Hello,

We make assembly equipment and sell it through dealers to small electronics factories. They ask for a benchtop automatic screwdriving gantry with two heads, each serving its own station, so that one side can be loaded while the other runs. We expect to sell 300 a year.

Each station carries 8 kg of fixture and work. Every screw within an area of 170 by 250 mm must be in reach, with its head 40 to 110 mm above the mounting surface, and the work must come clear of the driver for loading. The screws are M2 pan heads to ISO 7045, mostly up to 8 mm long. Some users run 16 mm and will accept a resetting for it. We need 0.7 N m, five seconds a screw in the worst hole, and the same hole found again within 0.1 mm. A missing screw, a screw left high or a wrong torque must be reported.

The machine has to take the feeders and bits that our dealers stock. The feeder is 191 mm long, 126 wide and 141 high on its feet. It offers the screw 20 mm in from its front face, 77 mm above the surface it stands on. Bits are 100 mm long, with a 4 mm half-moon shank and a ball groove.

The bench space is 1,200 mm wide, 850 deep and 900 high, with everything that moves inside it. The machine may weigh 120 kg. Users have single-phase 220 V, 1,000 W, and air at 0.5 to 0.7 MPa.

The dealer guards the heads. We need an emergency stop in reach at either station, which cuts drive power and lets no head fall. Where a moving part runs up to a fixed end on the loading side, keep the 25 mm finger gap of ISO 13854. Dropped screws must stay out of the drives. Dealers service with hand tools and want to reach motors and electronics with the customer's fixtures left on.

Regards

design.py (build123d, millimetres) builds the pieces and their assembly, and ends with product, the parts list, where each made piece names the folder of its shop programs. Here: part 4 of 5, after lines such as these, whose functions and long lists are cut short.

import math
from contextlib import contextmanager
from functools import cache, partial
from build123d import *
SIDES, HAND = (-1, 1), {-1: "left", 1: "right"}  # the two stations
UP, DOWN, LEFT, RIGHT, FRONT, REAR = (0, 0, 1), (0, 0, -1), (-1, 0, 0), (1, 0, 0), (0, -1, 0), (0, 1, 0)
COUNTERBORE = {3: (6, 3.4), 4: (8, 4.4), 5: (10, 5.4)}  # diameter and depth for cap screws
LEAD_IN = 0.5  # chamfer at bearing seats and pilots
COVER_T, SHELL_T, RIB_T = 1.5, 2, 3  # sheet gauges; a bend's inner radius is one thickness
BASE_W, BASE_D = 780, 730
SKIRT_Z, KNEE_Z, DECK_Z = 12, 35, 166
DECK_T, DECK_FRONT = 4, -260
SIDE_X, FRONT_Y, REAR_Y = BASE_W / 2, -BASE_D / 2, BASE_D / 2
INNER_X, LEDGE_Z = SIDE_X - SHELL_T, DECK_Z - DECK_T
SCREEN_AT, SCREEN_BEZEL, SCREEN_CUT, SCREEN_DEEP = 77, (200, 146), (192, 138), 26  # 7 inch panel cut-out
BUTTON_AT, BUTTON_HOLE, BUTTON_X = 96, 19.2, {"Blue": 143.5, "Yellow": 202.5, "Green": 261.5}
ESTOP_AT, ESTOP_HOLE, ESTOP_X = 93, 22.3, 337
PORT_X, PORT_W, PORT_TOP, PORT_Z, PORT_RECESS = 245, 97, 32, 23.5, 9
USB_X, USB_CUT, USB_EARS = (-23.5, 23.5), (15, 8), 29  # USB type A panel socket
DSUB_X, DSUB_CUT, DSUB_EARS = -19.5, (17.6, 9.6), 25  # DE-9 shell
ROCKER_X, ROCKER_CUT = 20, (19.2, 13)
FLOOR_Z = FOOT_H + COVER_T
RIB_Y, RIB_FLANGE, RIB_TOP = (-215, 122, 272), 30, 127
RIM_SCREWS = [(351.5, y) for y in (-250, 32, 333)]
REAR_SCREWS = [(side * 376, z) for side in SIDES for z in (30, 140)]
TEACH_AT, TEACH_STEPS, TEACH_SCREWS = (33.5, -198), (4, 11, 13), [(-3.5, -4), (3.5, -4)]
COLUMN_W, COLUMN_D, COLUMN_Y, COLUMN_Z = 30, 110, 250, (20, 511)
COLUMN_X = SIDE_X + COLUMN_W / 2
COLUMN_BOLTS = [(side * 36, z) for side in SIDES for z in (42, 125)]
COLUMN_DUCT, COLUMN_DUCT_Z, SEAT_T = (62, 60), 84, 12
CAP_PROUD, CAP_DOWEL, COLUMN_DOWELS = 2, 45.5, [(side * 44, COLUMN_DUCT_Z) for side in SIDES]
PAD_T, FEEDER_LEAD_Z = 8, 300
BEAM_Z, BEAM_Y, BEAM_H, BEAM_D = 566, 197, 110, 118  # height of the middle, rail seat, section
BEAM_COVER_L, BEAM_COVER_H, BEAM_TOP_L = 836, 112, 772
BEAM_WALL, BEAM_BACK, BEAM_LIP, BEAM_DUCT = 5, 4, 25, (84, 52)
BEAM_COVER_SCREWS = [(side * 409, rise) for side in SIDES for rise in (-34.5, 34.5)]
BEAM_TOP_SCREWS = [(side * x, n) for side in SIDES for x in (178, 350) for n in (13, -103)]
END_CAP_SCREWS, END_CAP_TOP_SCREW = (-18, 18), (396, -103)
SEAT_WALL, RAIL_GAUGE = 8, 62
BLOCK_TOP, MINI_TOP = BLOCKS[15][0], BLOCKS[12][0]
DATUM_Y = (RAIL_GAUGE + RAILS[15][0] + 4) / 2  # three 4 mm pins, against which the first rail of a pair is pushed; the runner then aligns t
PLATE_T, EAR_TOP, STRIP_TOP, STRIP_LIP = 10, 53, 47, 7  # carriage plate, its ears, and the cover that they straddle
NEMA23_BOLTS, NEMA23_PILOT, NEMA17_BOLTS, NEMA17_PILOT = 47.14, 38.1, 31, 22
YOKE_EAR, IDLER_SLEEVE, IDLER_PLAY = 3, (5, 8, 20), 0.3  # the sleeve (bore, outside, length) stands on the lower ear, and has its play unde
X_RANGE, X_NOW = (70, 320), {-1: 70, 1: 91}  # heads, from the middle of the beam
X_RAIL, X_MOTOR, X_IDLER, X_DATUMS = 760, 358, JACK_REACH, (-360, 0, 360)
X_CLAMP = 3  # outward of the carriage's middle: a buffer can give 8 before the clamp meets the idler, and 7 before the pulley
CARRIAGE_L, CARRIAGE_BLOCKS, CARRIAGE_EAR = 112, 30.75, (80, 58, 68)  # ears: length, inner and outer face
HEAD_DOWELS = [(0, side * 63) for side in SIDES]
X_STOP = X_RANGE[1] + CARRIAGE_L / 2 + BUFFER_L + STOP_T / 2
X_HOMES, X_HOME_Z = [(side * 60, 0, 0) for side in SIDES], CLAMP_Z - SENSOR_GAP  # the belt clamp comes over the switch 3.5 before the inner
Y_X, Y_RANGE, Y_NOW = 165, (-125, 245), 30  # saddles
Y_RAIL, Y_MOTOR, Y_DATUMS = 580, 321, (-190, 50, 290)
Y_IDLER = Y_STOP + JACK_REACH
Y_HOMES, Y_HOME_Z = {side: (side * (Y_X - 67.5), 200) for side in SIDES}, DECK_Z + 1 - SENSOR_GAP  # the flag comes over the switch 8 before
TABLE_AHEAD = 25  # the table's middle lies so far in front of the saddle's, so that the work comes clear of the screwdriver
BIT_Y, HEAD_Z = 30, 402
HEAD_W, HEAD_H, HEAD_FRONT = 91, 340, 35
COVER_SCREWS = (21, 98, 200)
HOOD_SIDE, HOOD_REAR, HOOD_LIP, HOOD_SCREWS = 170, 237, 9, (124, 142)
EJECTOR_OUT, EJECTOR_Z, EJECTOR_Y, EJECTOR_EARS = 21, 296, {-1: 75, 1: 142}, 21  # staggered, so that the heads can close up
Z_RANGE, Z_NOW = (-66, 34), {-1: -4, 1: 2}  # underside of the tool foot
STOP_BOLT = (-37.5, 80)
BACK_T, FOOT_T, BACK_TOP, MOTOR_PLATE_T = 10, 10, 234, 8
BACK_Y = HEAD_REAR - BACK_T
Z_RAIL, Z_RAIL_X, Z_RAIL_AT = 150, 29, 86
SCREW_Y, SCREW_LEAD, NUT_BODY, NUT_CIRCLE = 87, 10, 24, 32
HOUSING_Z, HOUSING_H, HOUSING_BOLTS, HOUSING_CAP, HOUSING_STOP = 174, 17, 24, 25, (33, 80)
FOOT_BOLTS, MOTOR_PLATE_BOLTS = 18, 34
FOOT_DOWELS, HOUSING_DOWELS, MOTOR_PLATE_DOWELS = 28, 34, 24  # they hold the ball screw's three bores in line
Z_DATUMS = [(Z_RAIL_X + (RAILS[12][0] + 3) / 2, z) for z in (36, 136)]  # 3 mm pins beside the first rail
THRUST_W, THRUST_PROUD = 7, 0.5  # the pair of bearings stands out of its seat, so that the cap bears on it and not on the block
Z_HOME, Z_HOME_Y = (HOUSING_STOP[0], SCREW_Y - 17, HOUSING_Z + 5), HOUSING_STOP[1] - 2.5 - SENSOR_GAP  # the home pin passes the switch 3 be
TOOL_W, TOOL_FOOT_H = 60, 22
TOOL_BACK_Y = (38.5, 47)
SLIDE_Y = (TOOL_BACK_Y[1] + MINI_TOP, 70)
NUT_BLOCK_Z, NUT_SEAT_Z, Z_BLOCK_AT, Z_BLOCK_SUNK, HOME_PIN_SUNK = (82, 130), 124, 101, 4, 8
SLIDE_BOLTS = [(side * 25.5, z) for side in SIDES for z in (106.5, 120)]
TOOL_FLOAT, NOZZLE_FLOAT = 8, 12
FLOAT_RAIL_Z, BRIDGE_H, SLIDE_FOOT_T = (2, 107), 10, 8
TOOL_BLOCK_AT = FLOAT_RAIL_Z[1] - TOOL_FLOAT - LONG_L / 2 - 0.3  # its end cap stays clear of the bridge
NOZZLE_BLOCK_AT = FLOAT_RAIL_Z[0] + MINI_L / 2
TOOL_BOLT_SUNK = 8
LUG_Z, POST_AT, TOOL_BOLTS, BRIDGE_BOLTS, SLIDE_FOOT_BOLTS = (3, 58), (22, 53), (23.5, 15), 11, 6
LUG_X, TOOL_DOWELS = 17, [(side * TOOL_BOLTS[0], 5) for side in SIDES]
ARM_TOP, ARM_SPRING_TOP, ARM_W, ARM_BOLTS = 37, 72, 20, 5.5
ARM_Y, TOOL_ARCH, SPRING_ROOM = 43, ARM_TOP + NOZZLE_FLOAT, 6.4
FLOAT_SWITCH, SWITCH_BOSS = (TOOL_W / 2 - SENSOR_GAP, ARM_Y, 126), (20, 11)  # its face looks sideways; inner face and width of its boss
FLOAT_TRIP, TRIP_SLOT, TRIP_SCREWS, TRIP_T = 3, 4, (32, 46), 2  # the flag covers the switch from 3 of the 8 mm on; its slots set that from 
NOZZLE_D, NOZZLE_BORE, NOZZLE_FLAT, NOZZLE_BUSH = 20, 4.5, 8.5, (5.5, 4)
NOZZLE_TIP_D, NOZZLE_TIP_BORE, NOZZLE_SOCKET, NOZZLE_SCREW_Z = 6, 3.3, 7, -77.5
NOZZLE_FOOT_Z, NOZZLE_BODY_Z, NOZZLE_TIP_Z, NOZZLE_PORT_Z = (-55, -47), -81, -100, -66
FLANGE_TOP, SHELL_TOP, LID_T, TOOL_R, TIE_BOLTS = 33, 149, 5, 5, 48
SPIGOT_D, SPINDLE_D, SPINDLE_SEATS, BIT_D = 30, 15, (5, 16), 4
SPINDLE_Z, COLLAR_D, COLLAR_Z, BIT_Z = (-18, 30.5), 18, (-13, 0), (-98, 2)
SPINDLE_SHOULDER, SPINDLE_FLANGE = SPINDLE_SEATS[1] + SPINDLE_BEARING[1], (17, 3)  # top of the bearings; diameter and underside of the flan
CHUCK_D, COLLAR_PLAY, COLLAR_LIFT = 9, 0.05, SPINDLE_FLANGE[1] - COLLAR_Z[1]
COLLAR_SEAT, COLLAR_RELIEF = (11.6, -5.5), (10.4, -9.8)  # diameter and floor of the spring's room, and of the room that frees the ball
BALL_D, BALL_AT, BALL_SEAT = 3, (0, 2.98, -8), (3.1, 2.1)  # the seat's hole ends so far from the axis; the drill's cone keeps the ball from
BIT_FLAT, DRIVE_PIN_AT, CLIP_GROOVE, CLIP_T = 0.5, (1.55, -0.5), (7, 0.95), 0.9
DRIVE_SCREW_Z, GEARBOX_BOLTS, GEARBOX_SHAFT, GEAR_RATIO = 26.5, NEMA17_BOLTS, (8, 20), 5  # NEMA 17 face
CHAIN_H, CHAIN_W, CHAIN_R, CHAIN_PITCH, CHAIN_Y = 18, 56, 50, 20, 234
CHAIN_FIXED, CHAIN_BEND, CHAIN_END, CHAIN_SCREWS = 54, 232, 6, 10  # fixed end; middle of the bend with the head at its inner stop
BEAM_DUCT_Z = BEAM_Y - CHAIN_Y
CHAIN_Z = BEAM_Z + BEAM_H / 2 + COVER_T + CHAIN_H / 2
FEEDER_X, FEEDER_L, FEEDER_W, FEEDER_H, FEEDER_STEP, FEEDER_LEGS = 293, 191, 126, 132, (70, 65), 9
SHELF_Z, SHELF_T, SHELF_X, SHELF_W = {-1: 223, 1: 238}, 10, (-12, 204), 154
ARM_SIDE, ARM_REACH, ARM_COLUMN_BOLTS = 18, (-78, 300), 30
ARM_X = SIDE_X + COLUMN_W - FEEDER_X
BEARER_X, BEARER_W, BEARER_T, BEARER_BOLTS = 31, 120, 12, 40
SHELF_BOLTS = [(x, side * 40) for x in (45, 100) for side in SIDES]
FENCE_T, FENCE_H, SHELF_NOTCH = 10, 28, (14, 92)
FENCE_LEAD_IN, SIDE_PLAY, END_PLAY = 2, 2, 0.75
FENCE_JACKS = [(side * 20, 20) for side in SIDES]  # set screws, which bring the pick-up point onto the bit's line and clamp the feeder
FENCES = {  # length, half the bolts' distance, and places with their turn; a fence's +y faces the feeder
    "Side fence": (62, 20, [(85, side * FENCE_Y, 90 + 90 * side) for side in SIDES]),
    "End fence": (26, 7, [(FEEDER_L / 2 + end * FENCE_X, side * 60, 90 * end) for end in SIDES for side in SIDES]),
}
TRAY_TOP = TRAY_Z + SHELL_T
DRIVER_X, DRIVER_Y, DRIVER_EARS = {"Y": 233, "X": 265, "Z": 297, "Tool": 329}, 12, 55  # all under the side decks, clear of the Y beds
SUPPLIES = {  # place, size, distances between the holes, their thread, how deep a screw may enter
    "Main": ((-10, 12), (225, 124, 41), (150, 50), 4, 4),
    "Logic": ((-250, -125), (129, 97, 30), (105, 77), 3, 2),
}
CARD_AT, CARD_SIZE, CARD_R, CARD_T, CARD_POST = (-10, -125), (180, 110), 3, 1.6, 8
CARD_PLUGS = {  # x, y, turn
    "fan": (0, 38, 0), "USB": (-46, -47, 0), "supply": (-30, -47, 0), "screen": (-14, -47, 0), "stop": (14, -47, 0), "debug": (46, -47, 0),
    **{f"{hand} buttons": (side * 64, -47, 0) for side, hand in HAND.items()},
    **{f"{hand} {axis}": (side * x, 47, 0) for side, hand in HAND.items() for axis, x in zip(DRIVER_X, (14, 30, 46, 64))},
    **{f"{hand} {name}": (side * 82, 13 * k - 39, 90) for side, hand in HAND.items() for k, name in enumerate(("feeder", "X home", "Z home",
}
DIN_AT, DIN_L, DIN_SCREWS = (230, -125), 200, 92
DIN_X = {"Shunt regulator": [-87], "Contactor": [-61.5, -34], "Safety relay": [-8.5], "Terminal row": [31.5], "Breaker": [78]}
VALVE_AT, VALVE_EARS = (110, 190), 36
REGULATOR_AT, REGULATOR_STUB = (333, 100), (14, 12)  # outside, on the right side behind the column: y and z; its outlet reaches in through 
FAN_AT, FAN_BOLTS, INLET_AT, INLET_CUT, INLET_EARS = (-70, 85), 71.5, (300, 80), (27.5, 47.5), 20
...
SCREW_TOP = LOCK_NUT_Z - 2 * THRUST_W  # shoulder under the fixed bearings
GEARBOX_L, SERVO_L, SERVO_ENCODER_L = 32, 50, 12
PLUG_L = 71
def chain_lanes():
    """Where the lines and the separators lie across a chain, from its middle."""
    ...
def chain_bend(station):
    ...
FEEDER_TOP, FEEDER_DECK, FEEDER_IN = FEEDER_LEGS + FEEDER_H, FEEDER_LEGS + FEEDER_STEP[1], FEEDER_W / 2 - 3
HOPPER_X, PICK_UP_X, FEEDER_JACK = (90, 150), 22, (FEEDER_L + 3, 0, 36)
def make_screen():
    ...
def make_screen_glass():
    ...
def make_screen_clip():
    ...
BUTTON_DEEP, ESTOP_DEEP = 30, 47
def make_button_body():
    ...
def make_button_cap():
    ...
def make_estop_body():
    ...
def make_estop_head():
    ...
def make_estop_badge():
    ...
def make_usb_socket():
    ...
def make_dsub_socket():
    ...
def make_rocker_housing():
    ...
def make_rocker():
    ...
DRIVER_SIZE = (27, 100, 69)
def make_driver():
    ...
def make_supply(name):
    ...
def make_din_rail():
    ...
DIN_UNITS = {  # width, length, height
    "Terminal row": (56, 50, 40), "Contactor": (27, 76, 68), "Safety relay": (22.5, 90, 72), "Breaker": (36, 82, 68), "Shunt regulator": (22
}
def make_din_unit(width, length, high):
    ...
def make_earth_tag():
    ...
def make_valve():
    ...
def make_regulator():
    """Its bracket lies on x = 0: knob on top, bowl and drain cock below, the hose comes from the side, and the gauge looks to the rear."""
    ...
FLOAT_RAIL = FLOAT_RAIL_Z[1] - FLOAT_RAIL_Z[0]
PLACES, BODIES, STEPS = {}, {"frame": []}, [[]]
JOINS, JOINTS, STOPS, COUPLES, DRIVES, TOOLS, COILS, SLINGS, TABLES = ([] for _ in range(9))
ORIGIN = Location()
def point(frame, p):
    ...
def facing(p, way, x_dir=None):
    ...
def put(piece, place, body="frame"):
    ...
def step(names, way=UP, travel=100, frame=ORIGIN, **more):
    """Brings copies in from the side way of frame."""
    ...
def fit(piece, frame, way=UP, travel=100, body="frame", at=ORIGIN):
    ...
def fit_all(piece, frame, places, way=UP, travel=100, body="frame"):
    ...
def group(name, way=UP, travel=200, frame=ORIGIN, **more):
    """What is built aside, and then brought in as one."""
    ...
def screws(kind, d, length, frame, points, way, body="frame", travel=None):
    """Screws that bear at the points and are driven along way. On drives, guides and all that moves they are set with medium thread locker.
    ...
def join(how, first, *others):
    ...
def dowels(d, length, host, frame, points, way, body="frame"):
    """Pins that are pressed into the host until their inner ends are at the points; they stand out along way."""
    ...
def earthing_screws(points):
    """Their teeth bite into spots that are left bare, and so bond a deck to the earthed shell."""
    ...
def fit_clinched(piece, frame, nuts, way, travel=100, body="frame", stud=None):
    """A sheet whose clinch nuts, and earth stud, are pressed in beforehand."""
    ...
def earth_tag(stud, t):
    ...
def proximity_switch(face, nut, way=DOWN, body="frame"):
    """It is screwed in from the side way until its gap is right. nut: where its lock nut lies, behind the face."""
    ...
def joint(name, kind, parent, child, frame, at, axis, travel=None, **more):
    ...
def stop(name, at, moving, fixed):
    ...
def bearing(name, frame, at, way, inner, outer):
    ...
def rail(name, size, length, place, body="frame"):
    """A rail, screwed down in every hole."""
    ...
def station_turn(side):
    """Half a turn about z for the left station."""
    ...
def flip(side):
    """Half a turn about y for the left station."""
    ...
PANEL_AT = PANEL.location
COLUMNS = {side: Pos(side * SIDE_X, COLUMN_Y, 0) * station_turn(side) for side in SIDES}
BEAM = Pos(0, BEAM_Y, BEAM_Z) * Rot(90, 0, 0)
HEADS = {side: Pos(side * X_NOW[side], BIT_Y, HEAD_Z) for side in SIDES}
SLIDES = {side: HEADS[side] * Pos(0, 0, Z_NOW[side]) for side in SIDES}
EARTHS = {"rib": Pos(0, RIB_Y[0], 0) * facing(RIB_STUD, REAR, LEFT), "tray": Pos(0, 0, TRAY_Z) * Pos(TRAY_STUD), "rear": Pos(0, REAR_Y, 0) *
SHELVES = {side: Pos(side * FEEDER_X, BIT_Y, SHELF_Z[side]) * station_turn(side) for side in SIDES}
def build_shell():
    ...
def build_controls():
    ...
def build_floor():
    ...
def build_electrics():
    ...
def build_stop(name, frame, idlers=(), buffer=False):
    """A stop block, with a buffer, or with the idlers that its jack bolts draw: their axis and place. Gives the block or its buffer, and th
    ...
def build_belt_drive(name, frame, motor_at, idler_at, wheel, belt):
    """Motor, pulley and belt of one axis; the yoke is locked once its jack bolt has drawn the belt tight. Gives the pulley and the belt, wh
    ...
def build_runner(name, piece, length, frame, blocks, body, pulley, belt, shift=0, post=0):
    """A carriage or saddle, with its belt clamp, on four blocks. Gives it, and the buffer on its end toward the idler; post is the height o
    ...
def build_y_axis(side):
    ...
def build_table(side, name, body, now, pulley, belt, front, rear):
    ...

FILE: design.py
def build_decks():
    """They slide in from the rear, once the leads of the bridge are plugged in."""
    fit_all("Deck post", ORIGIN, [Pos(x, y, RIB_TOP) for x, y in DECK_POSTS + STRIP_POSTS], UP, 15)
    level = Pos(0, 0, DECK_Z - DECK_T / 2)
    with group("centre deck", REAR, BASE_D):
        fit("Centre deck", level)
        for side in SIDES:
            at = Pos(side * TEACH_AT[0], TEACH_AT[1], DECK_Z)
            fit("Teach block", at)
            screws("Cap", 3, 8, at, on(TEACH_SCREWS, TEACH_STEPS[0]), DOWN)
    for side, hand in HAND.items():
        with group(f"{hand} deck strip", path=[[0, 15, 0], [0, 0, 60]]):
            fit("Deck strip", level * flip(side))
            proximity_switch(Pos(*Y_HOMES[side], Y_HOME_Z), Y_HOME_Z - LEDGE_Z)
        fit("Side deck", ORIGIN, REAR, BASE_D, at=level * flip(side))
        screws("Button", 4, 10, ORIGIN, [(side * x, y, DECK_Z) for x, y in SIDE_DECK_SCREWS], DOWN)
        earthing_screws([(side * x, y) for x, y in RIM_SCREWS])
    screws("Button", 4, 10, ORIGIN, on(CENTRE_DECK_SCREWS + DECK_STRIP_SCREWS, DECK_Z), DOWN)
    earthing_screws(DECK_POSTS + STRIP_POSTS)


def build_rear_panel():
    with group("rear panel", REAR):
        fit_clinched("Rear panel", Pos(0, REAR_Y, 0), REAR_NUTS, UP, stud=EARTHS["rear"])
        earth_tag(EARTHS["rear"], COVER_T)
        fan = facing((FAN_AT[0], REAR_Y - COVER_T, FAN_AT[1]), FRONT, RIGHT)
        step([put("Fan", fan), put("Fan rotor", fan)], FRONT)
        screws("Button", 4, 30, fan, on(square(FAN_BOLTS), -COVER_T), UP)
        fit_all("Nut M4", fan, [Pos(x, y, 25) for x, y in square(FAN_BOLTS)], UP, 10)
        inlet = facing((INLET_AT[0], REAR_Y, INLET_AT[1]), REAR, LEFT)
        fit("Mains inlet", inlet)
        screws("Button", 3, 8, inlet, on(ears((0, 0), INLET_EARS), 3), DOWN)
    screws("Button", 4, 8, ORIGIN, [(x, REAR_Y, z) for x, z in REAR_SCREWS], FRONT)


def build_column(side):
    column = COLUMNS[side]
    with group(f"{HAND[side]} column", RIGHT, 100, column):
        channel = fit("Column channel", column)
        pad, cap = fit("Arm pad", column, LEFT), fit("Column cap", column, UP, at=Pos(0, 0, COLUMN_Z[1]))
        join("weld", channel, pad, cap, fit("Column plate", column, LEFT))
        dowels(5, 12, cap, column, [(COLUMN_W / 2, side * CAP_DOWEL, COLUMN_Z[1] - 6)], UP)
    screws("Cap", 8, 16, column, [(RIB_T, y, z) for y, z in COLUMN_BOLTS], LEFT, travel=60)
    join("snap", fit("Column grommet", column, RIGHT, 20, at=facing((COLUMN_W, 0, FEEDER_LEAD_Z), RIGHT)), channel)


def build_beam():
    beam = fit("Beam", BEAM, REAR)
    for x, y, _ in X_HOMES:
        proximity_switch(BEAM * Pos(x, y, X_HOME_Z), X_HOME_Z - 2.5, UP)
    screws("Cap", 6, 16, BEAM, [(x, BEAM_WALL - BEAM_H / 2, z) for x, z in BEAM_FEET], FRONT, travel=135)
    dowels(4, 10, beam, BEAM, [(x, DATUM_Y, -7) for x in X_DATUMS], UP)
    for y in GAUGE[::-1]:
        rail("X", 15, X_RAIL, BEAM * Pos(0, y, 0))
    frames = {side: BEAM * station_turn(side) for side in SIDES}
    for side, frame in frames.items():
        for x in (-CARRIAGE_BLOCKS, CARRIAGE_BLOCKS):
            fit_all("X block", frame, [Pos(X_NOW[side] + x, y, 0) for y in GAUGE], RIGHT, 430, f"{HAND[side]} carriage")
    centre, wheels = build_stop("centre stop", BEAM, [(f"X {HAND[side]}", frame * Pos(X_IDLER, 0, 0)) for side, frame in frames.items()])
    drives = {side: build_belt_drive(f"X {HAND[side]}", frames[side], X_MOTOR, X_IDLER, wheel, "X belt") for side, wheel in zip(SIDES, wheels)}
    for side, frame in frames.items():
        name, body, now = f"X {HAND[side]}", f"{HAND[side]} carriage", frame * Pos(X_NOW[side], 0, 0)
        outer, _ = build_stop(f"{name} stop", frame * Pos(X_STOP, 0, 0), buffer=True)
        carriage, inner = build_runner(name, "Carriage", CARRIAGE_L, now, X_BLOCKS, body, *drives[side], X_CLAMP)
        dowels(4, 16, carriage, now, on(HEAD_DOWELS, EAR_TOP - 8), UP, body)
        travel = [x - X_NOW[side] for x in X_RANGE]  # outward is positive
        joint(name, "slide", "frame", body, now, (0, 0, BLOCK_TOP), RIGHT, travel, after={f"Z {HAND[side]}": Z_RANGE[1] - Z_NOW[side]})
        stop(name, travel[0], inner, centre)
        stop(name, travel[1], carriage, outer)
        fit("Beam hatch", frame, DOWN, 20, at=Pos(X_MOTOR, 0, -BEAM_D))
    screws("Button", 3, 6, BEAM, on(HATCH_HOLES, -BEAM_D - COVER_T), UP)
    top = BEAM_H / 2 + COVER_T
    fit("Beam top", BEAM, REAR)
    screws("Button", 3, 6, BEAM, [(x, top, z) for x, z in BEAM_TOP_SCREWS], FRONT)
    join("press", fit("Beam grommet", BEAM, REAR, 15, at=facing((0, top, BEAM_DUCT_Z), REAR, RIGHT)), beam)
    for side, cap in ((-1, "Left end cap"), (1, "Right end cap")):
        fit_clinched(cap, BEAM, END_CAP_NUTS[side], (side, 0, 0))
        screws("Button", 3, 8, BEAM, [(side * BEAM_COVER_L / 2, y, -SEAT_WALL / 2) for y in END_CAP_SCREWS], (-side, 0, 0))
        screws("Button", 3, 6, BEAM, [(side * END_CAP_TOP_SCREW[0], top, END_CAP_TOP_SCREW[1])], FRONT)
    fit("Beam cover", BEAM)
    screws("Button", 3, 6, BEAM, on(BEAM_COVER_SCREWS, STRIP_TOP), DOWN)


def upright(x, y, z):
    """A rail or block that runs up a plate's front face."""
    return facing((x, y, z), FRONT, UP)


def build_z_axis(side):
    hand, head, slide = HAND[side], HEADS[side], SLIDES[side]
    name, fixed, moving, rotor = f"Z {hand}", f"{hand} carriage", f"{hand} slide", f"{hand} ball screw"
    shaft = head * Pos(0, SCREW_Y, 0)
    with group(f"{hand} back plate", FRONT, 100):
        plate = fit("Back plate", head, body=fixed)
        dowels(3, 8, plate, head, [(x, BACK_Y + 6, z) for x, z in Z_DATUMS], FRONT, fixed)
        dowels(4, 12, plate, head, [(k * HOUSING_DOWELS, BACK_Y + 6, HOUSING_MID) for k in SIDES], FRONT, fixed)
        dowels(4, 12, plate, head, [(k * FOOT_DOWELS, BACK_MID, FOOT_T + 6) for k in SIDES], DOWN, fixed)
        dowels(4, 12, plate, head, [(k * MOTOR_PLATE_DOWELS, BACK_MID, BACK_TOP - 6) for k in SIDES], UP, fixed)
    screws("Cap", 5, 16, head, [(x, BACK_Y + COUNTERBORE[5][1], z) for x, z in HEAD_MOUNT], REAR, fixed)
    for k in SIDES[::-1]:
        rail("Z", 12, Z_RAIL, head * upright(k * Z_RAIL_X, BACK_Y, Z_RAIL_AT), fixed)
    fit_all("Z block", slide, [upright(k * Z_RAIL_X, BACK_Y, Z_BLOCK_AT) for k in SIDES], DOWN, 130, moving)
    with group(f"{hand} ball screw unit", FRONT, 100):
        screw, nut = step([put("Ball screw", shaft, rotor), put("Ball nut", slide * Pos(0, SCREW_Y, NUT_SEAT_Z), moving)])
        nut_block = fit("Nut block", slide, DOWN, 160, moving)
        screws("Cap", 4, 16, slide, on(NUT_HOLES, NUT_SEAT_Z + 10), DOWN, moving)
        join("press", nut_block, fit("Home pin", slide, UP, 30, moving, Pos(*HOUSING_STOP, NUT_BLOCK_Z[1] - HOME_PIN_SUNK)))
        fit("Bearing block", head, UP, 80, fixed)
        for z in (SCREW_TOP, SCREW_TOP + THRUST_W):  # the lock nut clamps their inner rings, the cap their outer ones
            bearing("Thrust", shaft, (0, 0, z), UP, rotor, fixed)
        fit("Lock nut", shaft, UP, 40, rotor, Pos(0, 0, LOCK_NUT_Z))
        fit("Bearing cap", shaft, UP, 40, fixed, Pos(0, 0, LOCK_NUT_Z))
        screws("Cap", 3, 10, shaft, on(square(HOUSING_CAP), LOCK_NUT_Z + RIB_T), DOWN, fixed)
        buffer = fit("Buffer", head, DOWN, 12, fixed, facing((-HOUSING_STOP[0], HOUSING_STOP[1], HOUSING_Z), DOWN))
        proximity_switch(head * facing((Z_HOME[0], Z_HOME_Y, Z_HOME[2]), REAR, UP), Z_HOME_Y - Z_HOME[1], body=fixed)
        coupling = fit("Coupling", shaft, UP, 30, rotor, Pos(0, 0, COUPLING_Z))
    screws("Cap", 4, 35, head, [(k * HOUSING_BOLTS, SCREW_Y - 17 + COUNTERBORE[4][1], HOUSING_MID) for k in SIDES], REAR, fixed)
    screws("Cap", 3, 20, slide, [(x, SLIDE_Y[1] + Z_BLOCK_SUNK, z) for x, z in Z_BLOCK_HOLES], REAR, moving)
    join("press", bearing("Foot", shaft, (0, 0, FOOT_T - 6), DOWN, rotor, fixed)[0], screw)
    fit("Foot plate", head, DOWN, 40, fixed)
    screws("Cap", 4, 12, head, [(k * FOOT_BOLTS, BACK_MID, COUNTERBORE[4][1]) for k in SIDES], UP, fixed)
    with group(f"{hand} stop bolt", DOWN, 40):
        bolt = screws("Cap", 4, 55, head, on([STOP_BOLT], Z_RANGE[0] + NUT_BLOCK_Z[0] - 55), UP, fixed)[0]
        fit("Stop nut", head, UP, 30, fixed, Pos(*STOP_BOLT, -3.2))
    with group(f"{hand} Z motor", UP, 60):
        fit("Motor plate", head, body=fixed)
        flange = shaft * facing((0, 0, BACK_TOP + MOTOR_PLATE_T), DOWN, RIGHT)
        case, _, _, axle = step([put("Z motor", flange, fixed), put("Z brake", flange, fixed), put("Z encoder", flange, fixed), put("Z motor shaft", flange, rotor)], UP, 40)
        screws("Cap", 3, 8, shaft, on(square(NEMA17_BOLTS), BACK_TOP + COUNTERBORE[3][1]), UP, fixed)
    screws("Cap", 4, 16, head, [(k * MOTOR_PLATE_BOLTS, BACK_MID, BACK_TOP + MOTOR_PLATE_T) for k in SIDES], DOWN, fixed)
    join("clamp", coupling, screw, axle)
    travel = [z - Z_NOW[side] for z in Z_RANGE]
    joint(name, "slide", fixed, moving, slide, (0, BACK_Y, Z_BLOCK_AT), UP, travel)
    joint(rotor, "hinge", fixed, rotor, shaft, (0, 0, HOUSING_MID), UP)
    stop(name, travel[0], nut_block, bolt)
    stop(name, travel[1], nut_block, buffer)
    COUPLES.append({"follows": rotor, "drive": name, "ratio": -360 / SCREW_LEAD, "between": [screw, nut], "unit": True})
    DRIVES.append({"joint": name, "by": [case, axle], "rated": 113, "peak": 339, "speed": 300, "brake": True})


def build_floats(side):
    hand, slide = HAND[side], SLIDES[side]
    carrier, tool, nozzle = f"{hand} slide", f"{hand} tool", f"{hand} nozzle"
    fit("Slide plate", slide, FRONT, 100, carrier)
    screws("Cap", 4, 12, slide, [(x, SLIDE_Y[0] + COUNTERBORE[4][1], z) for x, z in SLIDE_BOLTS], REAR, carrier)
    rail("Float", 12, FLOAT_RAIL, slide * upright(0, SLIDE_Y[0], sum(FLOAT_RAIL_Z) / 2), carrier)
    fit("Float block", slide, DOWN, 100, tool, upright(0, SLIDE_Y[0], TOOL_BLOCK_AT))
    lower = fit("Nozzle block", slide, DOWN, 50, nozzle, upright(0, SLIDE_Y[0], NOZZLE_BLOCK_AT))
    foot, foot_z = fit("Slide foot", slide, DOWN, 40, carrier), FLOAT_RAIL_Z[0] - SLIDE_FOOT_T
    screws("Cap", 4, 12, slide, [(k * SLIDE_FOOT_BOLTS, sum(SLIDE_Y) / 2, foot_z + COUNTERBORE[4][1]) for k in SIDES], UP, carrier)
    with group(f"{hand} float bolt", DOWN, 30):
        bolt = screws("Cap", 4, 25, slide, on([POST_AT], LUG_Z[0] - 25), UP, carrier)[0]
        fit("Stop nut", slide, UP, 30, carrier, Pos(*POST_AT, foot_z - 3.2))
    with group(f"{hand} nozzle arm", FRONT, 60):
        arm = fit("Nozzle arm", slide, body=nozzle)
        join("press", arm, fit("Spring pin", slide, UP, 20, nozzle, Pos(0, ARM_Y, ARM_TOP - 7)))
        coil = fit("Nozzle spring", slide, UP, 30, nozzle, Pos(0, ARM_Y, ARM_TOP))
    COILS.append({"copy": coil, "from": [nozzle, point(slide, (0, ARM_Y, ARM_TOP))], "to": [tool, point(slide, (0, ARM_Y, ARM_SPRING_TOP))]})
    screws("Cap", 3, 8, slide, [(x, TOOL_BACK_Y[0] + COUNTERBORE[3][1], z) for x, z in NOZZLE_BLOCK_HOLES], REAR, nozzle)
    with group(f"{hand} tool bracket", FRONT, 100):
        back = fit("Tool back", slide, body=tool)
        join("press", back, *fit_all("Spring post", slide, [Pos(k * POST_AT[0], POST_AT[1], LUG_Z[1] - 11) for k in SIDES], UP, 20, tool))
        dowels(3, 10, back, slide, [(x, TOOL_BACK_Y[0] + 5, z) for x, z in TOOL_DOWELS], FRONT, tool)
        fit("Tool foot", slide, FRONT, 30, tool)
        screws("Cap", 5, 20, slide, [(k * TOOL_BOLTS[0], SLIDE_Y[0] - 1 - TOOL_BOLT_SUNK, TOOL_BOLTS[1]) for k in SIDES], FRONT, tool)
    screws("Cap", 3, 8, slide, [(x, TOOL_BACK_Y[0] + COUNTERBORE[3][1], z) for x, z in TOOL_BLOCK_HOLES], REAR, tool)
    for k in SIDES:
        x, y = k * POST_AT[0], POST_AT[1]
        coil = fit("Tool spring", slide, UP, 55, tool, Pos(x, y, LUG_Z[1]))
        COILS.append({"copy": coil, "from": [tool, point(slide, (x, y, LUG_Z[1]))], "to": [carrier, point(slide, (x, y, FLOAT_RAIL_Z[1]))]})
    bridge = fit("Spring bridge", slide, UP, 40, carrier)
    screws("Cap", 4, 25, slide, [(k * BRIDGE_BOLTS, TOOL_BACK_Y[0] - 1 + COUNTERBORE[4][1], FLOAT_RAIL_Z[1] + BRIDGE_H / 2) for k in SIDES], REAR, carrier)
    proximity_switch(slide * facing(FLOAT_SWITCH, RIGHT, REAR), FLOAT_SWITCH[0] - SWITCH_BOSS[0], body=carrier)
    fit("Float flag", slide, RIGHT, 20, tool)
    screws("Button", 3, 8, slide, [(TOOL_W / 2 + TRIP_T, ARM_Y, z) for z in TRIP_SCREWS], LEFT, tool)
    joint(f"{hand} tool float", "slide", carrier, tool, slide, (0, SLIDE_Y[0], TOOL_BLOCK_AT), UP, (0, TOOL_FLOAT))
    joint(f"{hand} nozzle float", "slide", carrier, nozzle, slide, (0, SLIDE_Y[0], NOZZLE_BLOCK_AT), UP, (0, NOZZLE_FLOAT))
    stop(f"{hand} tool float", 0, back, bolt)
    stop(f"{hand} tool float", TOOL_FLOAT, back, bridge)
    stop(f"{hand} nozzle float", 0, lower, foot)
    stop(f"{hand} nozzle float", NOZZLE_FLOAT, arm, back)


def build_head_covers(side):
    hand, head = HAND[side], HEADS[side]
    body = f"{hand} carriage"
    run = Pos(0, CHAIN_Y, CHAIN_Z) * station_turn(side)
    chain = fit(f"{hand.title()} chain", run, UP, 130)
    screws("Button", 3, 8, BEAM, [(x, BEAM_H / 2 + COVER_T + 2.5, z) for x, z in CHAIN_ANCHORS if x * side > 0], FRONT)
    join("snap", fit("Chain bracket", run, LEFT, 20, body, Pos(X_NOW[side], 0, 2 * CHAIN_R)), chain)
    SLINGS.append([chain, "frame", body])
    fit_clinched(f"{hand.title()} head hood", head, HOOD_NUTS[side], UP, 130, body)
    anchors = [(0, CHAIN_Y - BIT_Y + k * CHAIN_SCREWS) for k in SIDES]
    screws("Button", 3, 8, head, on(anchors, HEAD_H), DOWN, body)
    fit_all("Nut M3", head, [facing(p, DOWN) for p in on(anchors, HEAD_H - COVER_T - 2.5)], DOWN, 20, body)
    fit("Hood side", head, UP, 130, body)
    screws("Button", 3, 6, head, [(HEAD_W / 2, y, HEAD_H - HOOD_LIP) for y in HOOD_SCREWS], LEFT, body)
    fit_clinched(f"{hand.title()} head cover", head, COVER_NUTS[side], FRONT, 140, body)
    for k in SIDES:
        places = [(BACK_MID, z) for z in COVER_SCREWS] + [(y, MOTOR_PLATE_MID) for y in HOOD_SCREWS]
        screws("Button", 3, 6, head, [(k * HEAD_W / 2, y, z) for y, z in places], (-k, 0, 0), body)
    clip = head * facing((-side * HEAD_W / 2, EJECTOR_Y[side], EJECTOR_Z), (-side, 0, 0), FRONT)
    fit("Ejector", clip, UP, 10, body)
    screws("Button", 3, 6, clip, [(k * EJECTOR_EARS, 0, 2) for k in SIDES], DOWN, body)


def build_screwdriver(side):
    hand, slide = HAND[side], SLIDES[side]
    tool, name, rotor, sleeve = f"{hand} tool", f"{hand} spindle", f"{hand} servo rotor", f"{hand} chuck sleeve"
    gear, motor = slide * Pos(0, 0, FLANGE_TOP), slide * Pos(0, 0, FLANGE_TOP + GEARBOX_L)
    with group(f"{hand} screwdriver", UP, 130):
        fit("Nose flange", slide, body=tool)
        with group(f"{hand} spindle unit", DOWN, 40):
            spindle = fit("Spindle", slide, body=name)
            join("press", spindle, fit("Drive pin", slide, REAR, 10, name, facing((DRIVE_PIN_AT[0], -4, DRIVE_PIN_AT[1]), REAR)))
            join("press", spindle, bearing("Nose", slide, (0, 0, SPINDLE_SEATS[0]), UP, name, tool)[0])  # each is pressed on by its inner ring
            for piece, body in zip(SPACERS, (name, tool)):
                fit(piece, slide, UP, 30, body, Pos(0, 0, SPACER_Z))
            join("press", spindle, bearing("Spindle", slide, (0, 0, SPINDLE_SEATS[1]), UP, name, tool)[0])
            bit = fit("Bit", slide, DOWN, 30, name)
            fit("Chuck ball", slide, REAR, 10, name, Pos(BALL_AT))
            coil = fit("Collar spring", slide, DOWN, 110, name, Pos(0, 0, COLLAR_SEAT[1]))
            collar = fit("Spindle collar", slide, DOWN, 110, sleeve)
            clip = fit("Chuck clip", slide, LEFT, 15, name, Pos(0, 0, CLIP_Z))
            join("snap", clip, spindle)
        _, carrier, stator, sun, _ = step([put("Gearbox", gear, tool), put("Planet carrier", gear, name),
                                           put("Servo stator", motor, tool), put("Servo rotor", motor, rotor), put("Servo encoder", motor * Pos(0, 0, SERVO_L), tool)], UP, 30)
        screws("Cap", 3, 12, slide, on(square(GEARBOX_BOLTS), TOOL_FOOT_H + COUNTERBORE[3][1]), UP, tool)
        screws("Set", 4, 4, slide, [(0, SPINDLE_D / 2, DRIVE_SCREW_Z)], FRONT, name, 35)
    fit("Tool shell", slide, UP, 110, tool)
    screws("Cap", 4, 40, slide, on(square(TIE_BOLTS), COUNTERBORE[4][1]), UP, tool)
    lid = slide * Pos(0, 0, SHELL_TOP + LID_T)
    with group(f"{hand} tool lid", UP, 30):
        fit("Tool lid", slide, UP, 30, tool, Pos(0, 0, SHELL_TOP))
        fit("Tool socket", lid, UP, 30, tool)
        fit("Panel nut", lid, DOWN, 20, tool, Pos(0, 0, -LID_T - 3))
    screws("Button", 3, 10, lid, on(square(TIE_BOLTS), -2), DOWN, tool)
    step([put("Tool plug", lid, tool), put("Plug ring", lid, tool)], UP, 20)
    joint(name, "hinge", tool, name, slide, (0, 0, SPINDLE_SEATS[1]), DOWN)
    joint(rotor, "hinge", tool, rotor, motor, (0, 0, SERVO_L / 2), DOWN)
    joint(sleeve, "slide", name, sleeve, slide, (0, 0, BALL_AT[2]), UP, (0, COLLAR_LIFT))
    stop(sleeve, 0, collar, clip)
    stop(sleeve, COLLAR_LIFT, collar, spindle)
    COILS.append({"copy": coil, "from": [sleeve, point(slide, (0, 0, COLLAR_SEAT[1]))], "to": [name, point(slide, (0, 0, SPINDLE_FLANGE[1]))]})
    COUPLES.append({"follows": rotor, "drive": name, "ratio": GEAR_RATIO, "between": [sun, carrier], "unit": True})
    DRIVES.append({"joint": name, "by": [stator, sun], "rated": 0.8, "peak": 2, "speed": 6000})  # 4.5 A and 11.3 A; the card sets the limit for each screw
    TOOLS.append({"on": bit, "at": point(slide, (0, 0, BIT_Z[0])), "payload_kg": 0.01})


def build_nozzle(side):
    """It is slid up over the bit, which centres it; only then are the foot's two screws tightened."""
    slide, body = SLIDES[side], f"{HAND[side]} nozzle"
    with group(f"{HAND[side]} nozzle unit", DOWN, 65):
        nozzle = fit("Nozzle", slide, body=body)
        join("press", nozzle, fit("Nozzle bush", slide, UP, 10, body, Pos(0, 0, NOZZLE_TOP - NOZZLE_BUSH[1] - LEAD_IN)))
        fit("Nozzle fitting", slide, REAR, 12, body, facing((0, NOZZLE_FLAT, NOZZLE_PORT_Z), REAR))
        fit("Nozzle foot", slide, UP, 30, body)
        fit("Nozzle nut", slide, UP, 20, body, Pos(0, 0, NOZZLE_FOOT_Z[1]))
    screws("Cap", 3, 10, slide, [(k * ARM_BOLTS, ARM_Y, NOZZLE_FOOT_Z[0] + COUNTERBORE[3][1]) for k in SIDES], UP, body)
    fit("Nozzle tip", slide, DOWN, 30, body)
    screws("Set", 3, 6, slide, [(NOZZLE_TIP_D / 2 + 6, 0, NOZZLE_SCREW_Z)], LEFT, body)


def build_feeder(side):
    shelf, arm = SHELVES[side], Pos(side * (SIDE_X + COLUMN_W + ARM_SIDE / 2), 0, SHELF_Z[side] - ARM_SIDE / 2)
    fit("Feeder arm", arm, (side, 0, 0))
    screws("Cap", 6, 30, arm, [(side * ARM_SIDE / 2, COLUMN_Y + k * ARM_COLUMN_BOLTS, 0) for k in SIDES], (-side, 0, 0))
    fit("Bearer", shelf, LEFT, 30)
    screws("Cap", 5, 30, shelf, [(ARM_X + ARM_SIDE, k * BEARER_BOLTS, -BEARER_T / 2) for k in SIDES], LEFT)
    with group(f"{HAND[side]} shelf", UP, 60):
        plate = fit("Shelf", shelf)
        for name, (*_, places) in FENCES.items():
            fit_all(name, shelf, [Pos(x, y, SHELF_T) * Rot(0, 0, turn) for x, y, turn in places])
        screws("Cap", 4, 12, shelf, on(FENCE_HOLES, COUNTERBORE[4][1]), UP)
    screws("Cap", 5, 16, shelf, on(SHELF_BOLTS, SHELF_T - COUNTERBORE[5][1]), DOWN)
    at = shelf * Pos(0, 0, SHELF_T)
    legs = [put("Feeder leg", at * Pos(x, y, 0)) for x, y in square(FEEDER_L - 40, FEEDER_W - 30, (FEEDER_L / 2, 0))]
    parts = [put(f"Feeder {part}", at) for part in ("case", "lid", "works", "display")] + [put("Feeder side", at * Pos(0, k * (FEEDER_IN + 1.5), 0)) for k in SIDES]
    step(parts + legs + [put("Feeder switch", at * Pos(FEEDER_L - 20, -30, FEEDER_TOP))], UP, 60)
    JOINS.extend([leg, plate, "rests"] for leg in legs)
    for x, y, turn in FENCES["Side fence"][2]:  # the rear two stay as they are set; the front two free the feeder
        screws("Set", 4, FENCE_T + SIDE_PLAY, at * Pos(x, y, 0) * Rot(0, 0, turn), [(u, -FENCE_T / 2, z) for u, z in FENCE_JACKS], REAR)


def build():
    build_shell()
    build_controls()
    build_floor()
    build_electrics()
    tables = [build_y_axis(side) for side in SIDES]
    for side, table in zip(SIDES, tables):
        build_table(side, *table)
        build_column(side)
    build_beam()
    for stage in (build_z_axis, build_floats, build_head_covers, build_screwdriver, build_nozzle):
        for side in SIDES:
            stage(side)
    build_decks()
    build_rear_panel()
    for side in SIDES:
        build_feeder(side)



BEND = 3.4  # bend radius, in diameters
CABLES = []
LIVE, NEUTRAL, EARTH, POWER, SIGNAL, GREEN, TUBE = "#7a4a2a plastic", "blue plastic", "#a4c02c plastic", "black rubber", "#77787c plastic", "#4fae55 plastic", "clear"
TRUNK = {  # side by side through a column, front to rear: diameter, finish, and where it runs in the base (x, z)
    "X home": (2.5, POWER, 353, 102), "Z home": (2.5, POWER, 349.5, 102), "float": (2.5, POWER, 346, 102), "vacuum": (2.5, POWER, 342.5, 102),
    "tool": (7, GREEN, 318, 100), "brake": (3, POWER, 300, 100), "feeder": (4, POWER, 354, 82), "X motor": (5, POWER, 268, 90),
    "Z motor": (5, POWER, 292, 100), "Z encoder": (4, SIGNAL, 284, 100), "X encoder": (4, SIGNAL, 260, 90), "air": (4, TUBE, 215, 76),
}
IN_CHAIN = chain_lanes()[0]
OVER_DRIVERS, MAINS_Z = 124, 62


def cable(d, finish, *way):
    """Lays a cable along the corners of its way. A body's name says what carries those that follow; a corner's fourth number is its radius."""
    body, corners = "frame", []
    for item in way:
        if isinstance(item, str):
            body = item
        else:
            corners.append((body, Vector(*item[:3]), item[3] if len(item) > 3 else BEND * d))
    legs = [(b[1] - a[1]).normalized() for a, b in zip(corners, corners[1:])]
    through = [(*corners[0][:2], legs[0])]
    for (body, corner, radius), into, out in zip(corners[1:], legs, legs[1:]):
        half = math.radians(into.get_angle(out)) / 2
        if half > 0.01:
            through.append((body, corner - into * radius * math.tan(half), into))
            if half > 0.4:
                through.append((body, corner + (out - into).normalized() * radius * (1 / math.cos(half) - 1), (into + out).normalized()))
        through.append((body, corner + out * radius * math.tan(half), out))
    through.append((*corners[-1][:2], legs[-1]))
    through = [b for a, b in zip([None] + through, through) if not a or (b[1] - a[1]).length > 1]
    CABLES.append({"d": d, "finish": finish, "through": [[body, [round(v, 2) for v in p], [round(v, 4) for v in way]] for body, p, way in through]})


def above(p, z):
    return (p[0], p[1], z)


def hop(d, finish, start, end, z, *via):
    """From one upright terminal to another, at the height z."""
    cable(d, finish, start, above(start, z), *on(via, z), above(end, z), end)


def card_plug(name, shift=0):
    x, y, _ = CARD_PLUGS[name]
    return (CARD_AT[0] + x + shift, CARD_AT[1] + y, TRAY_TOP + CARD_POST + CARD_T)


def driver_plug(axis, side, y):
    return (side * DRIVER_X[axis] - 4, DRIVER_Y + y, TRAY_TOP + DRIVER_SIZE[2] + 9)


def din_terminal(name, a, b, copy=0):
    width, length, high = DIN_UNITS[name]
    return (DIN_AT[0] + DIN_X[name][copy] + a * width / 4, DIN_AT[1] + b * 3 * length / 8, TRAY_TOP + high - 22)


def supply_terminal(name, k):
    """k from -3: live, neutral, earth, and then the outputs."""
    (x, y), size, *_ = SUPPLIES[name]
    return (x + size[0] / 2 - 8, y + 9.5 * k, TRAY_TOP + SHELL_T + 18)


def behind_panel(x, rise, deep, d):
    return point(PANEL_AT, (x, rise, -deep)), point(PANEL_AT, (x, rise, -deep - BEND * d - 2))


def abreast(names, gap):
    """Middles of cables that lie side by side."""
    edges = [sum(TRUNK[n][0] + gap for n in names[:k]) for k in range(len(names) + 1)]
    return {name: (a + b - edges[-1]) / 2 for name, a, b in zip(names, edges, edges[1:])}

def wire_supplies():
    main, logic = partial(supply_terminal, "Main"), partial(supply_terminal, "Logic")
    breaker, contactor, relay, row = (partial(din_terminal, name) for name in ("Breaker", "Contactor", "Safety relay", "Terminal row"))
    inlet = lambda dx, z, lane: [(INLET_AT[0] + dx, REAR_Y - 45, z), (INLET_AT[0] + dx, 225, z), (lane, 160, z)]
    switch = lambda dx: [(PORT_X + ROCKER_X + dx, y, z) for y, z in ((FRONT_Y + PORT_RECESS + 14, PORT_Z), (-310, PORT_Z), (-250, MAINS_Z))]
    tag = point(EARTHS["tray"], (-12.5, 0, SHELL_T + 4))
    rib_tag, rear_tag = (point(EARTHS[name], (-16, 0, t + 2)) for name, t in (("rib", RIB_T), ("rear", COVER_T)))
    cable(3, LIVE, *inlet(7, MAINS_Z, 354), (354, -215, MAINS_Z), *switch(5)[::-1])
    cable(3, LIVE, *switch(-5), (PORT_X + ROCKER_X - 5, -190, 92), above(breaker(-1, -1), 92), breaker(-1, -1))
    cable(3, NEUTRAL, *inlet(-7, MAINS_Z, 346), (346, -100, MAINS_Z), (346, breaker(1, -1)[1], 92), above(breaker(1, -1), 92), breaker(1, -1))
    cable(3, EARTH, *inlet(0, MAINS_Z + 6, 350), (350, -172, MAINS_Z + 6), (row(1, -1)[0], -172, MAINS_Z + 6), above(row(1, -1), MAINS_Z + 6), row(1, -1))
    hop(3, EARTH, row(1, -1), tag, 62, (row(1, -1)[0], tag[1]))
    cable(3, EARTH, row(1, -1), above(row(1, -1), rib_tag[2]), (row(1, -1)[0], *rib_tag[1:]), rib_tag)
    cable(3, EARTH, (INLET_AT[0], REAR_Y - 45, rear_tag[2]), (INLET_AT[0], 300, rear_tag[2]), (225, 300, rear_tag[2]), (225, *rear_tag[1:]), rear_tag)
    hop(3, EARTH, row(1, 1), main(-1), 84, (275, -72), (160, -60))
    hop(3, EARTH, row(1, 1), logic(-1), 88, (275, -76), (120, -72), (90, -138))
    hop(3, LIVE, breaker(-1, 1), main(-3), 104, (285, -58), (150, -52))
    hop(3, NEUTRAL, breaker(1, 1), main(-2), 92, (300, -62), (150, -56))
    hop(3, LIVE, breaker(-1, 1), logic(-3), 96, (280, -68), (135, -68), (100, -152))
    hop(3, NEUTRAL, breaker(1, 1), logic(-2), 100, (295, -64), (130, -64), (95, -148))
    hop(5, POWER, logic(2), row(-1, 1), 110)  # 24 V
    hop(4, POWER, row(-1, -1), card_plug("supply"), 76, (245, -178), (110, -178))
    hop(3, POWER, row(-1, 1), relay(-1, 1), 106)
    hop(3, SIGNAL, relay(-1, -1), card_plug("stop"), 104, (195, -186), (30, -186))
    hop(3.5, LIVE, main(2), contactor(-1, 1), 106, (150, -30))  # 48 V, through both contactors to the terminal row
    hop(3.5, LIVE, contactor(-1, -1), contactor(-1, -1, 1), 96)
    hop(3.5, LIVE, contactor(-1, 1, 1), row(-1, 1), 114)
    hop(3.5, NEUTRAL, main(3), row(-1, 1), 80, (150, -66), (247, -66))
    hop(4, POWER, row(-1, -1), din_terminal("Shunt regulator", 1, -1), 112)
    for copy in range(2):  # each coil has its own output of the relay, and each mirror contact lies in its reset loop
        hop(2.5, POWER, relay(1, 1), contactor(1, 1, copy), 100 + 3 * copy)
        hop(2.5, SIGNAL, relay(1, -1), contactor(1, -1, copy), 100 + 3 * copy)
    for side in SIDES:  # the yellow buttons' second contacts reset the relay
        button, lane = behind_panel(side * BUTTON_X["Yellow"] + 4, BUTTON_AT, BUTTON_DEEP, 2.5), 150 + 2 * side
        cable(2.5, SIGNAL, *button, (button[1][0], -248, 98), (lane, -248, 98), (lane, -180, 98), above(relay(-1, -1), 98), relay(-1, -1))
    stops = {side: partial(behind_panel, rise=ESTOP_AT, deep=ESTOP_DEEP, d=4) for side in SIDES}
    to_relay = [(290, -215, 96), above(relay(1, -1), 96), relay(1, -1)]
    cable(4, POWER, *stops[1](ESTOP_X + 5), (ESTOP_X + 5, -238, 76), *to_relay)
    cable(4, POWER, *stops[1](ESTOP_X - 5), (ESTOP_X - 5, -240, 70), (5 - ESTOP_X, -240, 70), *stops[-1](5 - ESTOP_X)[::-1])
    cable(4, POWER, *stops[-1](-5 - ESTOP_X), (-5 - ESTOP_X, -233, 76), (284, -233, 76), (284, -195, 97), *to_relay[1:])
    for side in SIDES:  # 48 V, looped from driver to driver
        plugs = [driver_plug(axis, side, 43) for axis in DRIVER_X]
        hop(5, POWER, row(-1, 1), plugs[0], OVER_DRIVERS + 1, (190, -40))
        for near, far in zip(plugs, plugs[1:]):
            cable(5, POWER, near, (*above(near, OVER_DRIVERS), 15.5), (*above(far, OVER_DRIVERS), 15.5), far)


def wire_panel():
    socket = lambda x, deep: [(x, FRONT_Y + PORT_RECESS + deep, PORT_Z), (x, -300, PORT_Z)]
    to_card = lambda name, lane, z, shift=0: [(lane, -245, z), (lane, -188, z), above(card_plug(name, shift), z), card_plug(name, shift)]
    cable(5, SIGNAL, *behind_panel(CARD_AT[0] + CARD_PLUGS["screen"][0], 45, SCREEN_DEEP, 5), (-24, -250, 66), above(card_plug("screen"), 66), card_plug("screen"))
    cable(4, POWER, *socket(USB_X[0] - PORT_X, 26), *to_card("USB", -130, 62))
    cable(4, POWER, *socket(USB_X[1] - PORT_X, 26), (-60, -270, 34), *behind_panel(-60, 45, SCREEN_DEEP, 4)[::-1])
    cable(4, SIGNAL, *socket(PORT_X + DSUB_X, 16), *to_card("debug", 130, 62))
    for side, hand in HAND.items():
        for k, x in enumerate(BUTTON_X.values()):
            cable(2.5, SIGNAL, *behind_panel(side * x, BUTTON_AT, BUTTON_DEEP, 2.5), *to_card(f"{hand} buttons", side * (108 + 4 * k), 82 + 3 * k, 2.5 * side * (k - 1)))
    fan = (FAN_AT[0] + 39, REAR_Y - COVER_T - 25, FAN_AT[1])
    cable(2.5, POWER, fan, (fan[0], 90, FAN_AT[1]), above(card_plug("fan"), FAN_AT[1]), card_plug("fan"))


def wire_station(side):
    hand, valve_x, port = HAND[side], side * VALVE_AT[0], (VALVE_AT[1] + 15, FLOOR_Z + 16)
    for axis in DRIVER_X:
        hop(4, SIGNAL, card_plug(f"{hand} {axis}"), driver_plug(axis, side, -32), OVER_DRIVERS - 2)
    for d, finish, y, z, dx in ((5, POWER, 25, 102, 8), (4, SIGNAL, 0, 67, -8)):  # Y motor and its encoder
        plug, x = driver_plug("Y", side, y), side * Y_X + dx
        cable(d, finish, plug, above(plug, OVER_DRIVERS), (x + side * 12, 66, OVER_DRIVERS), (x, 106, 102), (x, 170, 102), (x, 240, z), (x, Y_MOTOR - 28.2, z))
    switch, plug = (*Y_HOMES[side], Y_HOME_Z - SENSOR_L), card_plug(f"{hand} Y home")
    cable(2.5, POWER, switch, above(switch, 80), (switch[0], -40, 80), above(plug, 80), plug)
    plug = card_plug(f"{hand} valve")
    cable(2.5, POWER, (valve_x, VALVE_AT[1] - 31, 60), (valve_x, 110, 60), (valve_x, 80, 76), (valve_x, -40, 76), above(plug, 76), plug)
    y, z, lane = REGULATOR_AT[0] + side * 2.5, REGULATOR_AT[1], side * 10
    cable(4, TUBE, (SIDE_X - REGULATOR_STUB[1], y, z), (352, y, z), (352, y, 30), (lane, y, 30), (lane, 296, 60), (lane, 245, 60), (side * 50, *port), (valve_x - side * 20, *port))

    across, column_x = abreast(list(TRUNK), 0.2), side * COLUMN_X
    sources = {"tool": ("Tool", 0), "brake": ("Z", 33), "Z motor": ("Z", 23), "Z encoder": ("Z", 0), "X motor": ("X", 23), "X encoder": ("X", 0)}
    for name, (d, finish, lane, z) in TRUNK.items():
        x, y = side * lane, COLUMN_Y + across[name] - across["feeder"]
        if name in sources:
            plug = driver_plug(sources[name][0], side, sources[name][1])
            top = plug[2] + BEND * d + 0.5
            way = [plug, above(plug, top), (x, 72, top), (x, 112, z)]
        elif name == "air":
            way = [(valve_x + side * 20, *port), (x, *port)]
        else:
            plug = card_plug(f"{hand} {name}")
            way = [plug, above(plug, 116), (x, plug[1], 116), (x, -30, z)]
        way += [(x, y, z), (column_x, y, z)]
        if name == "feeder":
            jack = point(SHELVES[side], (FEEDER_JACK[0], 0, SHELF_T + FEEDER_JACK[2]))
            way += [(column_x, y, FEEDER_LEAD_Z), (column_x + side * 36, y, FEEDER_LEAD_Z), (jack[0] + side * 15, 110, jack[2]), (jack[0] + side * 15, *jack[1:]), jack]
        elif name == "X home":
            tail = point(BEAM, (X_HOMES[side > 0][0], 0, X_HOME_Z - SENSOR_L))
            way += [(column_x, y, 606, 24), (side * 320, y, 606), (side * 290, y, BEAM_Z), (tail[0], y, BEAM_Z), tail]
        elif name not in IN_CHAIN:
            way += [(column_x, y, BEAM_Z), (side * (X_MOTOR + 28.2), y, BEAM_Z)]
        else:
            in_chain, turn, upper = CHAIN_Y + IN_CHAIN[name], side * (chain_bend(side) + CHAIN_R), CHAIN_Z + 2 * CHAIN_R
            way += [(column_x, y, 606, 24), (side * 315, y, 606), (side * 200, in_chain, CHAIN_Z - 50), (side * 5, in_chain, CHAIN_Z - 50, 24), (side * 5, in_chain, CHAIN_Z, 24),
                    (turn, in_chain, CHAIN_Z, CHAIN_R), f"{hand} carriage", (turn, in_chain, upper, CHAIN_R), *through_head(side, name, in_chain - BIT_Y, upper - HEAD_Z)]
        cable(d, finish, *way)
    head, slide, ejector = partial(point, HEADS[side]), partial(point, SLIDES[side]), (EJECTOR_Y[side], EJECTOR_Z)
    cable(4, TUBE, f"{hand} carriage", head((-side * (HEAD_W / 2 - 7), *ejector)), head((-side * 24.5, *ejector)), head((-side * 24.5, 52, 280)), *[head((-30, 52, 268))] * (side < 0),
          f"{hand} slide", head((-30, 52, 236)), head((24, 52, 236)), head((24, 52, 204)), head((-37.5, 54, 204)),  # slack for the Z stroke
          slide((-37.5, 54, -14)), slide((0, 66, -24)), f"{hand} nozzle", slide((0, 66, NOZZLE_PORT_Z)), slide((0, NOZZLE_FLAT + 13, NOZZLE_PORT_Z)))
    socket, stator = SHELL_TOP + LID_T - 11, FLANGE_TOP + GEARBOX_L + SERVO_L
    cable(5, SIGNAL, f"{hand} tool", slide((0, 0, socket)), slide((0, 0, stator + SERVO_ENCODER_L)))
    for (x, y), finish in zip(square(2), (LIVE, NEUTRAL, POWER)):  # the servo's three phases
        cable(2, finish, f"{hand} tool", slide((4 * x, 4 * y, socket)), slide((16 * x, 16 * y, socket - 12)), slide((16 * x, 16 * y, stator)))


def through_head(side, name, y, z):
    """From the end of the chain; the first number runs toward the other head."""
    hand, ejector, plug = HAND[side], EJECTOR_Y[side], Z_NOW[side] + SHELL_TOP + LID_T + PLUG_L
    home, tail, switch = -side * HOUSING_STOP[0], -side * (FLOAT_SWITCH[0] - SENSOR_L), Z_NOW[side] + FLOAT_SWITCH[2]
    way = {
        "Z home": [(25, y, z), (25, 62, z), (25, 60, 280), (home, 60, 245), (home, 60, 220), (home, 43, 195), (home, 43, Z_HOME[2]), (home, Z_HOME_Y - SENSOR_L, Z_HOME[2])],
        "float": [(28, y, z), (28, 42, z), (28, 42, 262), f"{hand} slide", (-28, 42, 262), (-28, 42, 235), (22, 42, 235), (22, 42, 205), (side * 8, ARM_Y, 175), (side * 8, ARM_Y, switch), (tail, ARM_Y, switch)],
        "vacuum": [(31, y, z), (31, ejector, z), (31, ejector, EJECTOR_Z + 6), (HEAD_W / 2, ejector, EJECTOR_Z + 6)],
        "brake": [(18, y, z), (18, y, 306), (0, 150, 306), (0, SCREW_Y + 20, 306)],
        "Z motor": [(24, y, z), (24, y, 272), (0, 150, 272), (0, SCREW_Y + 21, 272)],
        "Z encoder": [(20, y, z), (20, y, 294), (-8, 170, 294), (-8, 135, 326), (-8, SCREW_Y + 21, 326)],
        "air": [(22, y, z), (22, y, EJECTOR_Z), (HEAD_W / 2 + EJECTOR_OUT, y, EJECTOR_Z), (HEAD_W / 2 + EJECTOR_OUT, ejector + 17, EJECTOR_Z)],
        "tool": {-1: [(31, y, z), (31, y, 265), (86, y, 265), (80, 135, 284), (51, 100, 313), (56, 40, 309), (38, 6, 301, 30), f"{hand} tool", (-15, 0, 279, 38), (0, 0, plug + 8), (0, 0, plug)],
                 1: [(14, y, z), (56, y, 313), (53, 112, 313), (55, 80, 286), (57, 24, 286), (53, 12, 363), f"{hand} tool", (-5, 0, 340, 45), (0, 0, plug + 20), (0, 0, plug)]}[side],
    }[name]
    return [p if isinstance(p, str) else point(HEADS[side], (-side * p[0], *p[1:])) for p in way]


def wiring():
    wire_supplies()
    wire_panel()
    for side in SIDES:
        wire_station(side)
    return CABLES


def placed(piece, shape):
    return [place * shape for place in PLACES[piece]]


def show():

    def pose(reach, height, table, turns, seconds):
        move = {}
        for side, hand in HAND.items():
            move |= {f"X {hand}": reach - X_NOW[side], f"Z {hand}": height[side] - Z_NOW[side], f"Y {hand}": TABLE_AHEAD + side * table, f"{hand} spindle": 360 * turns}
        return {"move": move, "seconds": seconds}

    top, low = dict.fromkeys(SIDES, Z_RANGE[1]), dict.fromkeys(SIDES, Z_RANGE[0] + 2)
    pick = {side: SHELF_Z[side] + SHELF_T + FEEDER_DECK + 3.2 - NOZZLE_TIP_Z - HEAD_Z for side in SIDES}
    feeder = FEEDER_X + PICK_UP_X - 2
    return [pose(X_NOW[1], top, 0, 0, 0.4), pose(feeder, top, 0, 0, 0.8), pose(feeder, pick, 0, 1, 0.3), pose(feeder, top, 0, 1, 0.3),
            pose(205, top, 120, 1, 0.7), pose(205, low, 120, 6, 0.7), pose(205, top, 120, 6, 0.4),
            pose(feeder, top, 0, 6, 0.5), pose(feeder, pick, 0, 7, 0.3), pose(feeder, top, 0, 7, 0.3),
            pose(125, top, -120, 7, 0.7), pose(125, low, -120, 12, 0.7), pose(125, top, -120, 12, 0.4)]


if __name__ == "__main__":
    build()
    assembly = Compound(children=[
        *placed("Front panel", make_front_panel()),  # Front panel
        *placed("USB plate", make_usb_plate()),  # USB plate
        *placed("Power plate", make_power_plate()),  # Power plate
        *placed("Left side", make_left_side()),  # Left side
        *placed("Clinch nut M4", make_clinch_nut(4)),  # Clinch nut M4
        *placed("Right side", make_right_side()),  # Right side
        *placed("Column seat", make_column_seat()),  # Column seat
        *placed("Deck ledge", make_deck_ledge()),  # Deck ledge
        *placed("Cross rib", make_cross_rib()),  # Cross rib
        *placed("Clinch nut M6", make_clinch_nut(6)),  # Clinch nut M6
        *placed("Earth stud", make_earth_stud()),  # Earth stud
        *placed("Bridge rib", make_bridge_rib()),  # Bridge rib
        *placed("Bed pad", make_bed_pad()),  # Bed pad
        *placed("Duct grommet", make_duct_grommet(COLUMN_DUCT, 8, SEAT_T + SHELL_T + RIB_T)),  # Duct grommet
        *placed("Screen", make_screen()),  # Screen
        *placed("Screen glass", make_screen_glass()),  # Screen glass
        *placed("Screen clip", make_screen_clip()),  # Screen clip
        *placed("Blue button body", make_button_body()),  # Blue button body
        *placed("Blue button", make_button_cap()),  # Blue button
        *placed("Button nut", make_nut(19, 22, 3)),  # Button nut
        *placed("Yellow button body", make_button_body()),  # Yellow button body
        *placed("Yellow button", make_button_cap()),  # Yellow button
        *placed("Green button body", make_button_body()),  # Green button body
        *placed("Green button", make_button_cap()),  # Green button
        *placed("Emergency stop body", make_estop_body()),  # Emergency stop body
        *placed("Emergency stop head", make_estop_head()),  # Emergency stop head
        *placed("Emergency stop badge", make_estop_badge()),  # Emergency stop badge
        *placed("Emergency stop nut", make_nut(22, 26, 6)),  # Emergency stop nut
        *placed("USB socket", make_usb_socket()),  # USB socket
        *placed("Debug socket", make_dsub_socket()),  # Debug socket
        *placed("Power switch", make_rocker_housing()),  # Power switch
        *placed("Power rocker", make_rocker()),  # Power rocker
        *placed("Bottom panel", make_bottom_panel()),  # Bottom panel
        *placed("Clinch nut M3", make_clinch_nut(3)),  # Clinch nut M3
        *placed("Tray standoff", make_ring(4, 7.1, 12)),  # Tray standoff
        *placed("Air valve", make_valve()),  # Air valve
        *placed("Regulator", make_regulator()),  # Regulator
        *placed("Foot", make_foot()),  # Foot
        *placed("Electrical plate", make_electrical_plate()),  # Electrical plate
        *placed("Card standoff", make_ring(3, 4.2, 10)),  # Card standoff
        *placed("Main carrier", make_main_carrier()),  # Main carrier
        *placed("Main supply", make_supply("Main")),  # Main supply
        *placed("Logic carrier", make_logic_carrier()),  # Logic carrier
        *placed("Logic supply", make_supply("Logic")),  # Logic supply
        *placed("Stepper driver", make_driver()),  # Stepper driver
        *placed("Servo driver", make_driver()),  # Servo driver
        *placed("Motion card", make_motion_card()),  # Motion card
        *placed("DIN rail", make_din_rail()),  # DIN rail
        *placed("Terminal row", make_din_unit(*DIN_UNITS["Terminal row"])),  # Terminal row
        *placed("Contactor", make_din_unit(*DIN_UNITS["Contactor"])),  # Contactor
        *placed("Safety relay", make_din_unit(*DIN_UNITS["Safety relay"])),  # Safety relay
        *placed("Breaker", make_din_unit(*DIN_UNITS["Breaker"])),  # Breaker
        *placed("Shunt regulator", make_din_unit(*DIN_UNITS["Shunt regulator"])),  # Shunt regulator
        *placed("Earth tag", make_earth_tag()),  # Earth tag
        *placed("Earth nut", make_earth_nut()),  # Earth nut
        *placed("Nut M4", make_nut(4, 7, 3.2)),  # Nut M4
        *placed("Y bed", make_y_bed()),  # Y bed
        *placed("Y rail", make_rail(15, Y_RAIL)),  # Y rail
        *placed("Y block", make_block(15)),  # Y block
        *placed("Axis motor", make_axis_motor()),  # Axis motor
        *placed("Axis encoder", make_axis_encoder()),  # Axis encoder
        *placed("Axis motor shaft", motor_shaft(8, 30, 25, 50)),  # Axis motor shaft
        *placed("Pulley", make_pulley()),  # Pulley
        *placed("Idler yoke", make_idler_yoke()),  # Idler yoke
        *placed("Idler", make_idler()),  # Idler
        *placed("Idler sleeve", make_ring(*IDLER_SLEEVE)),  # Idler sleeve
        *placed("Idler axle", make_pin(5, 26)),  # Idler axle
        *placed("Y belt", make_belt(Y_MOTOR - Y_IDLER)),  # Y belt
        *placed("End block", make_end_block()),  # End block
        *placed("Buffer", make_buffer()),  # Buffer
        *placed("Buffer post", make_post(BUFFER_POST)),  # Buffer post
        *placed("Jack bolt", make_jack_bolt()),  # Jack bolt
        *placed("Side deck", make_side_deck()),  # Side deck
        *placed("Deck post", make_post(DECK_POST)),  # Deck post
        *placed("Centre deck", make_centre_deck()),  # Centre deck
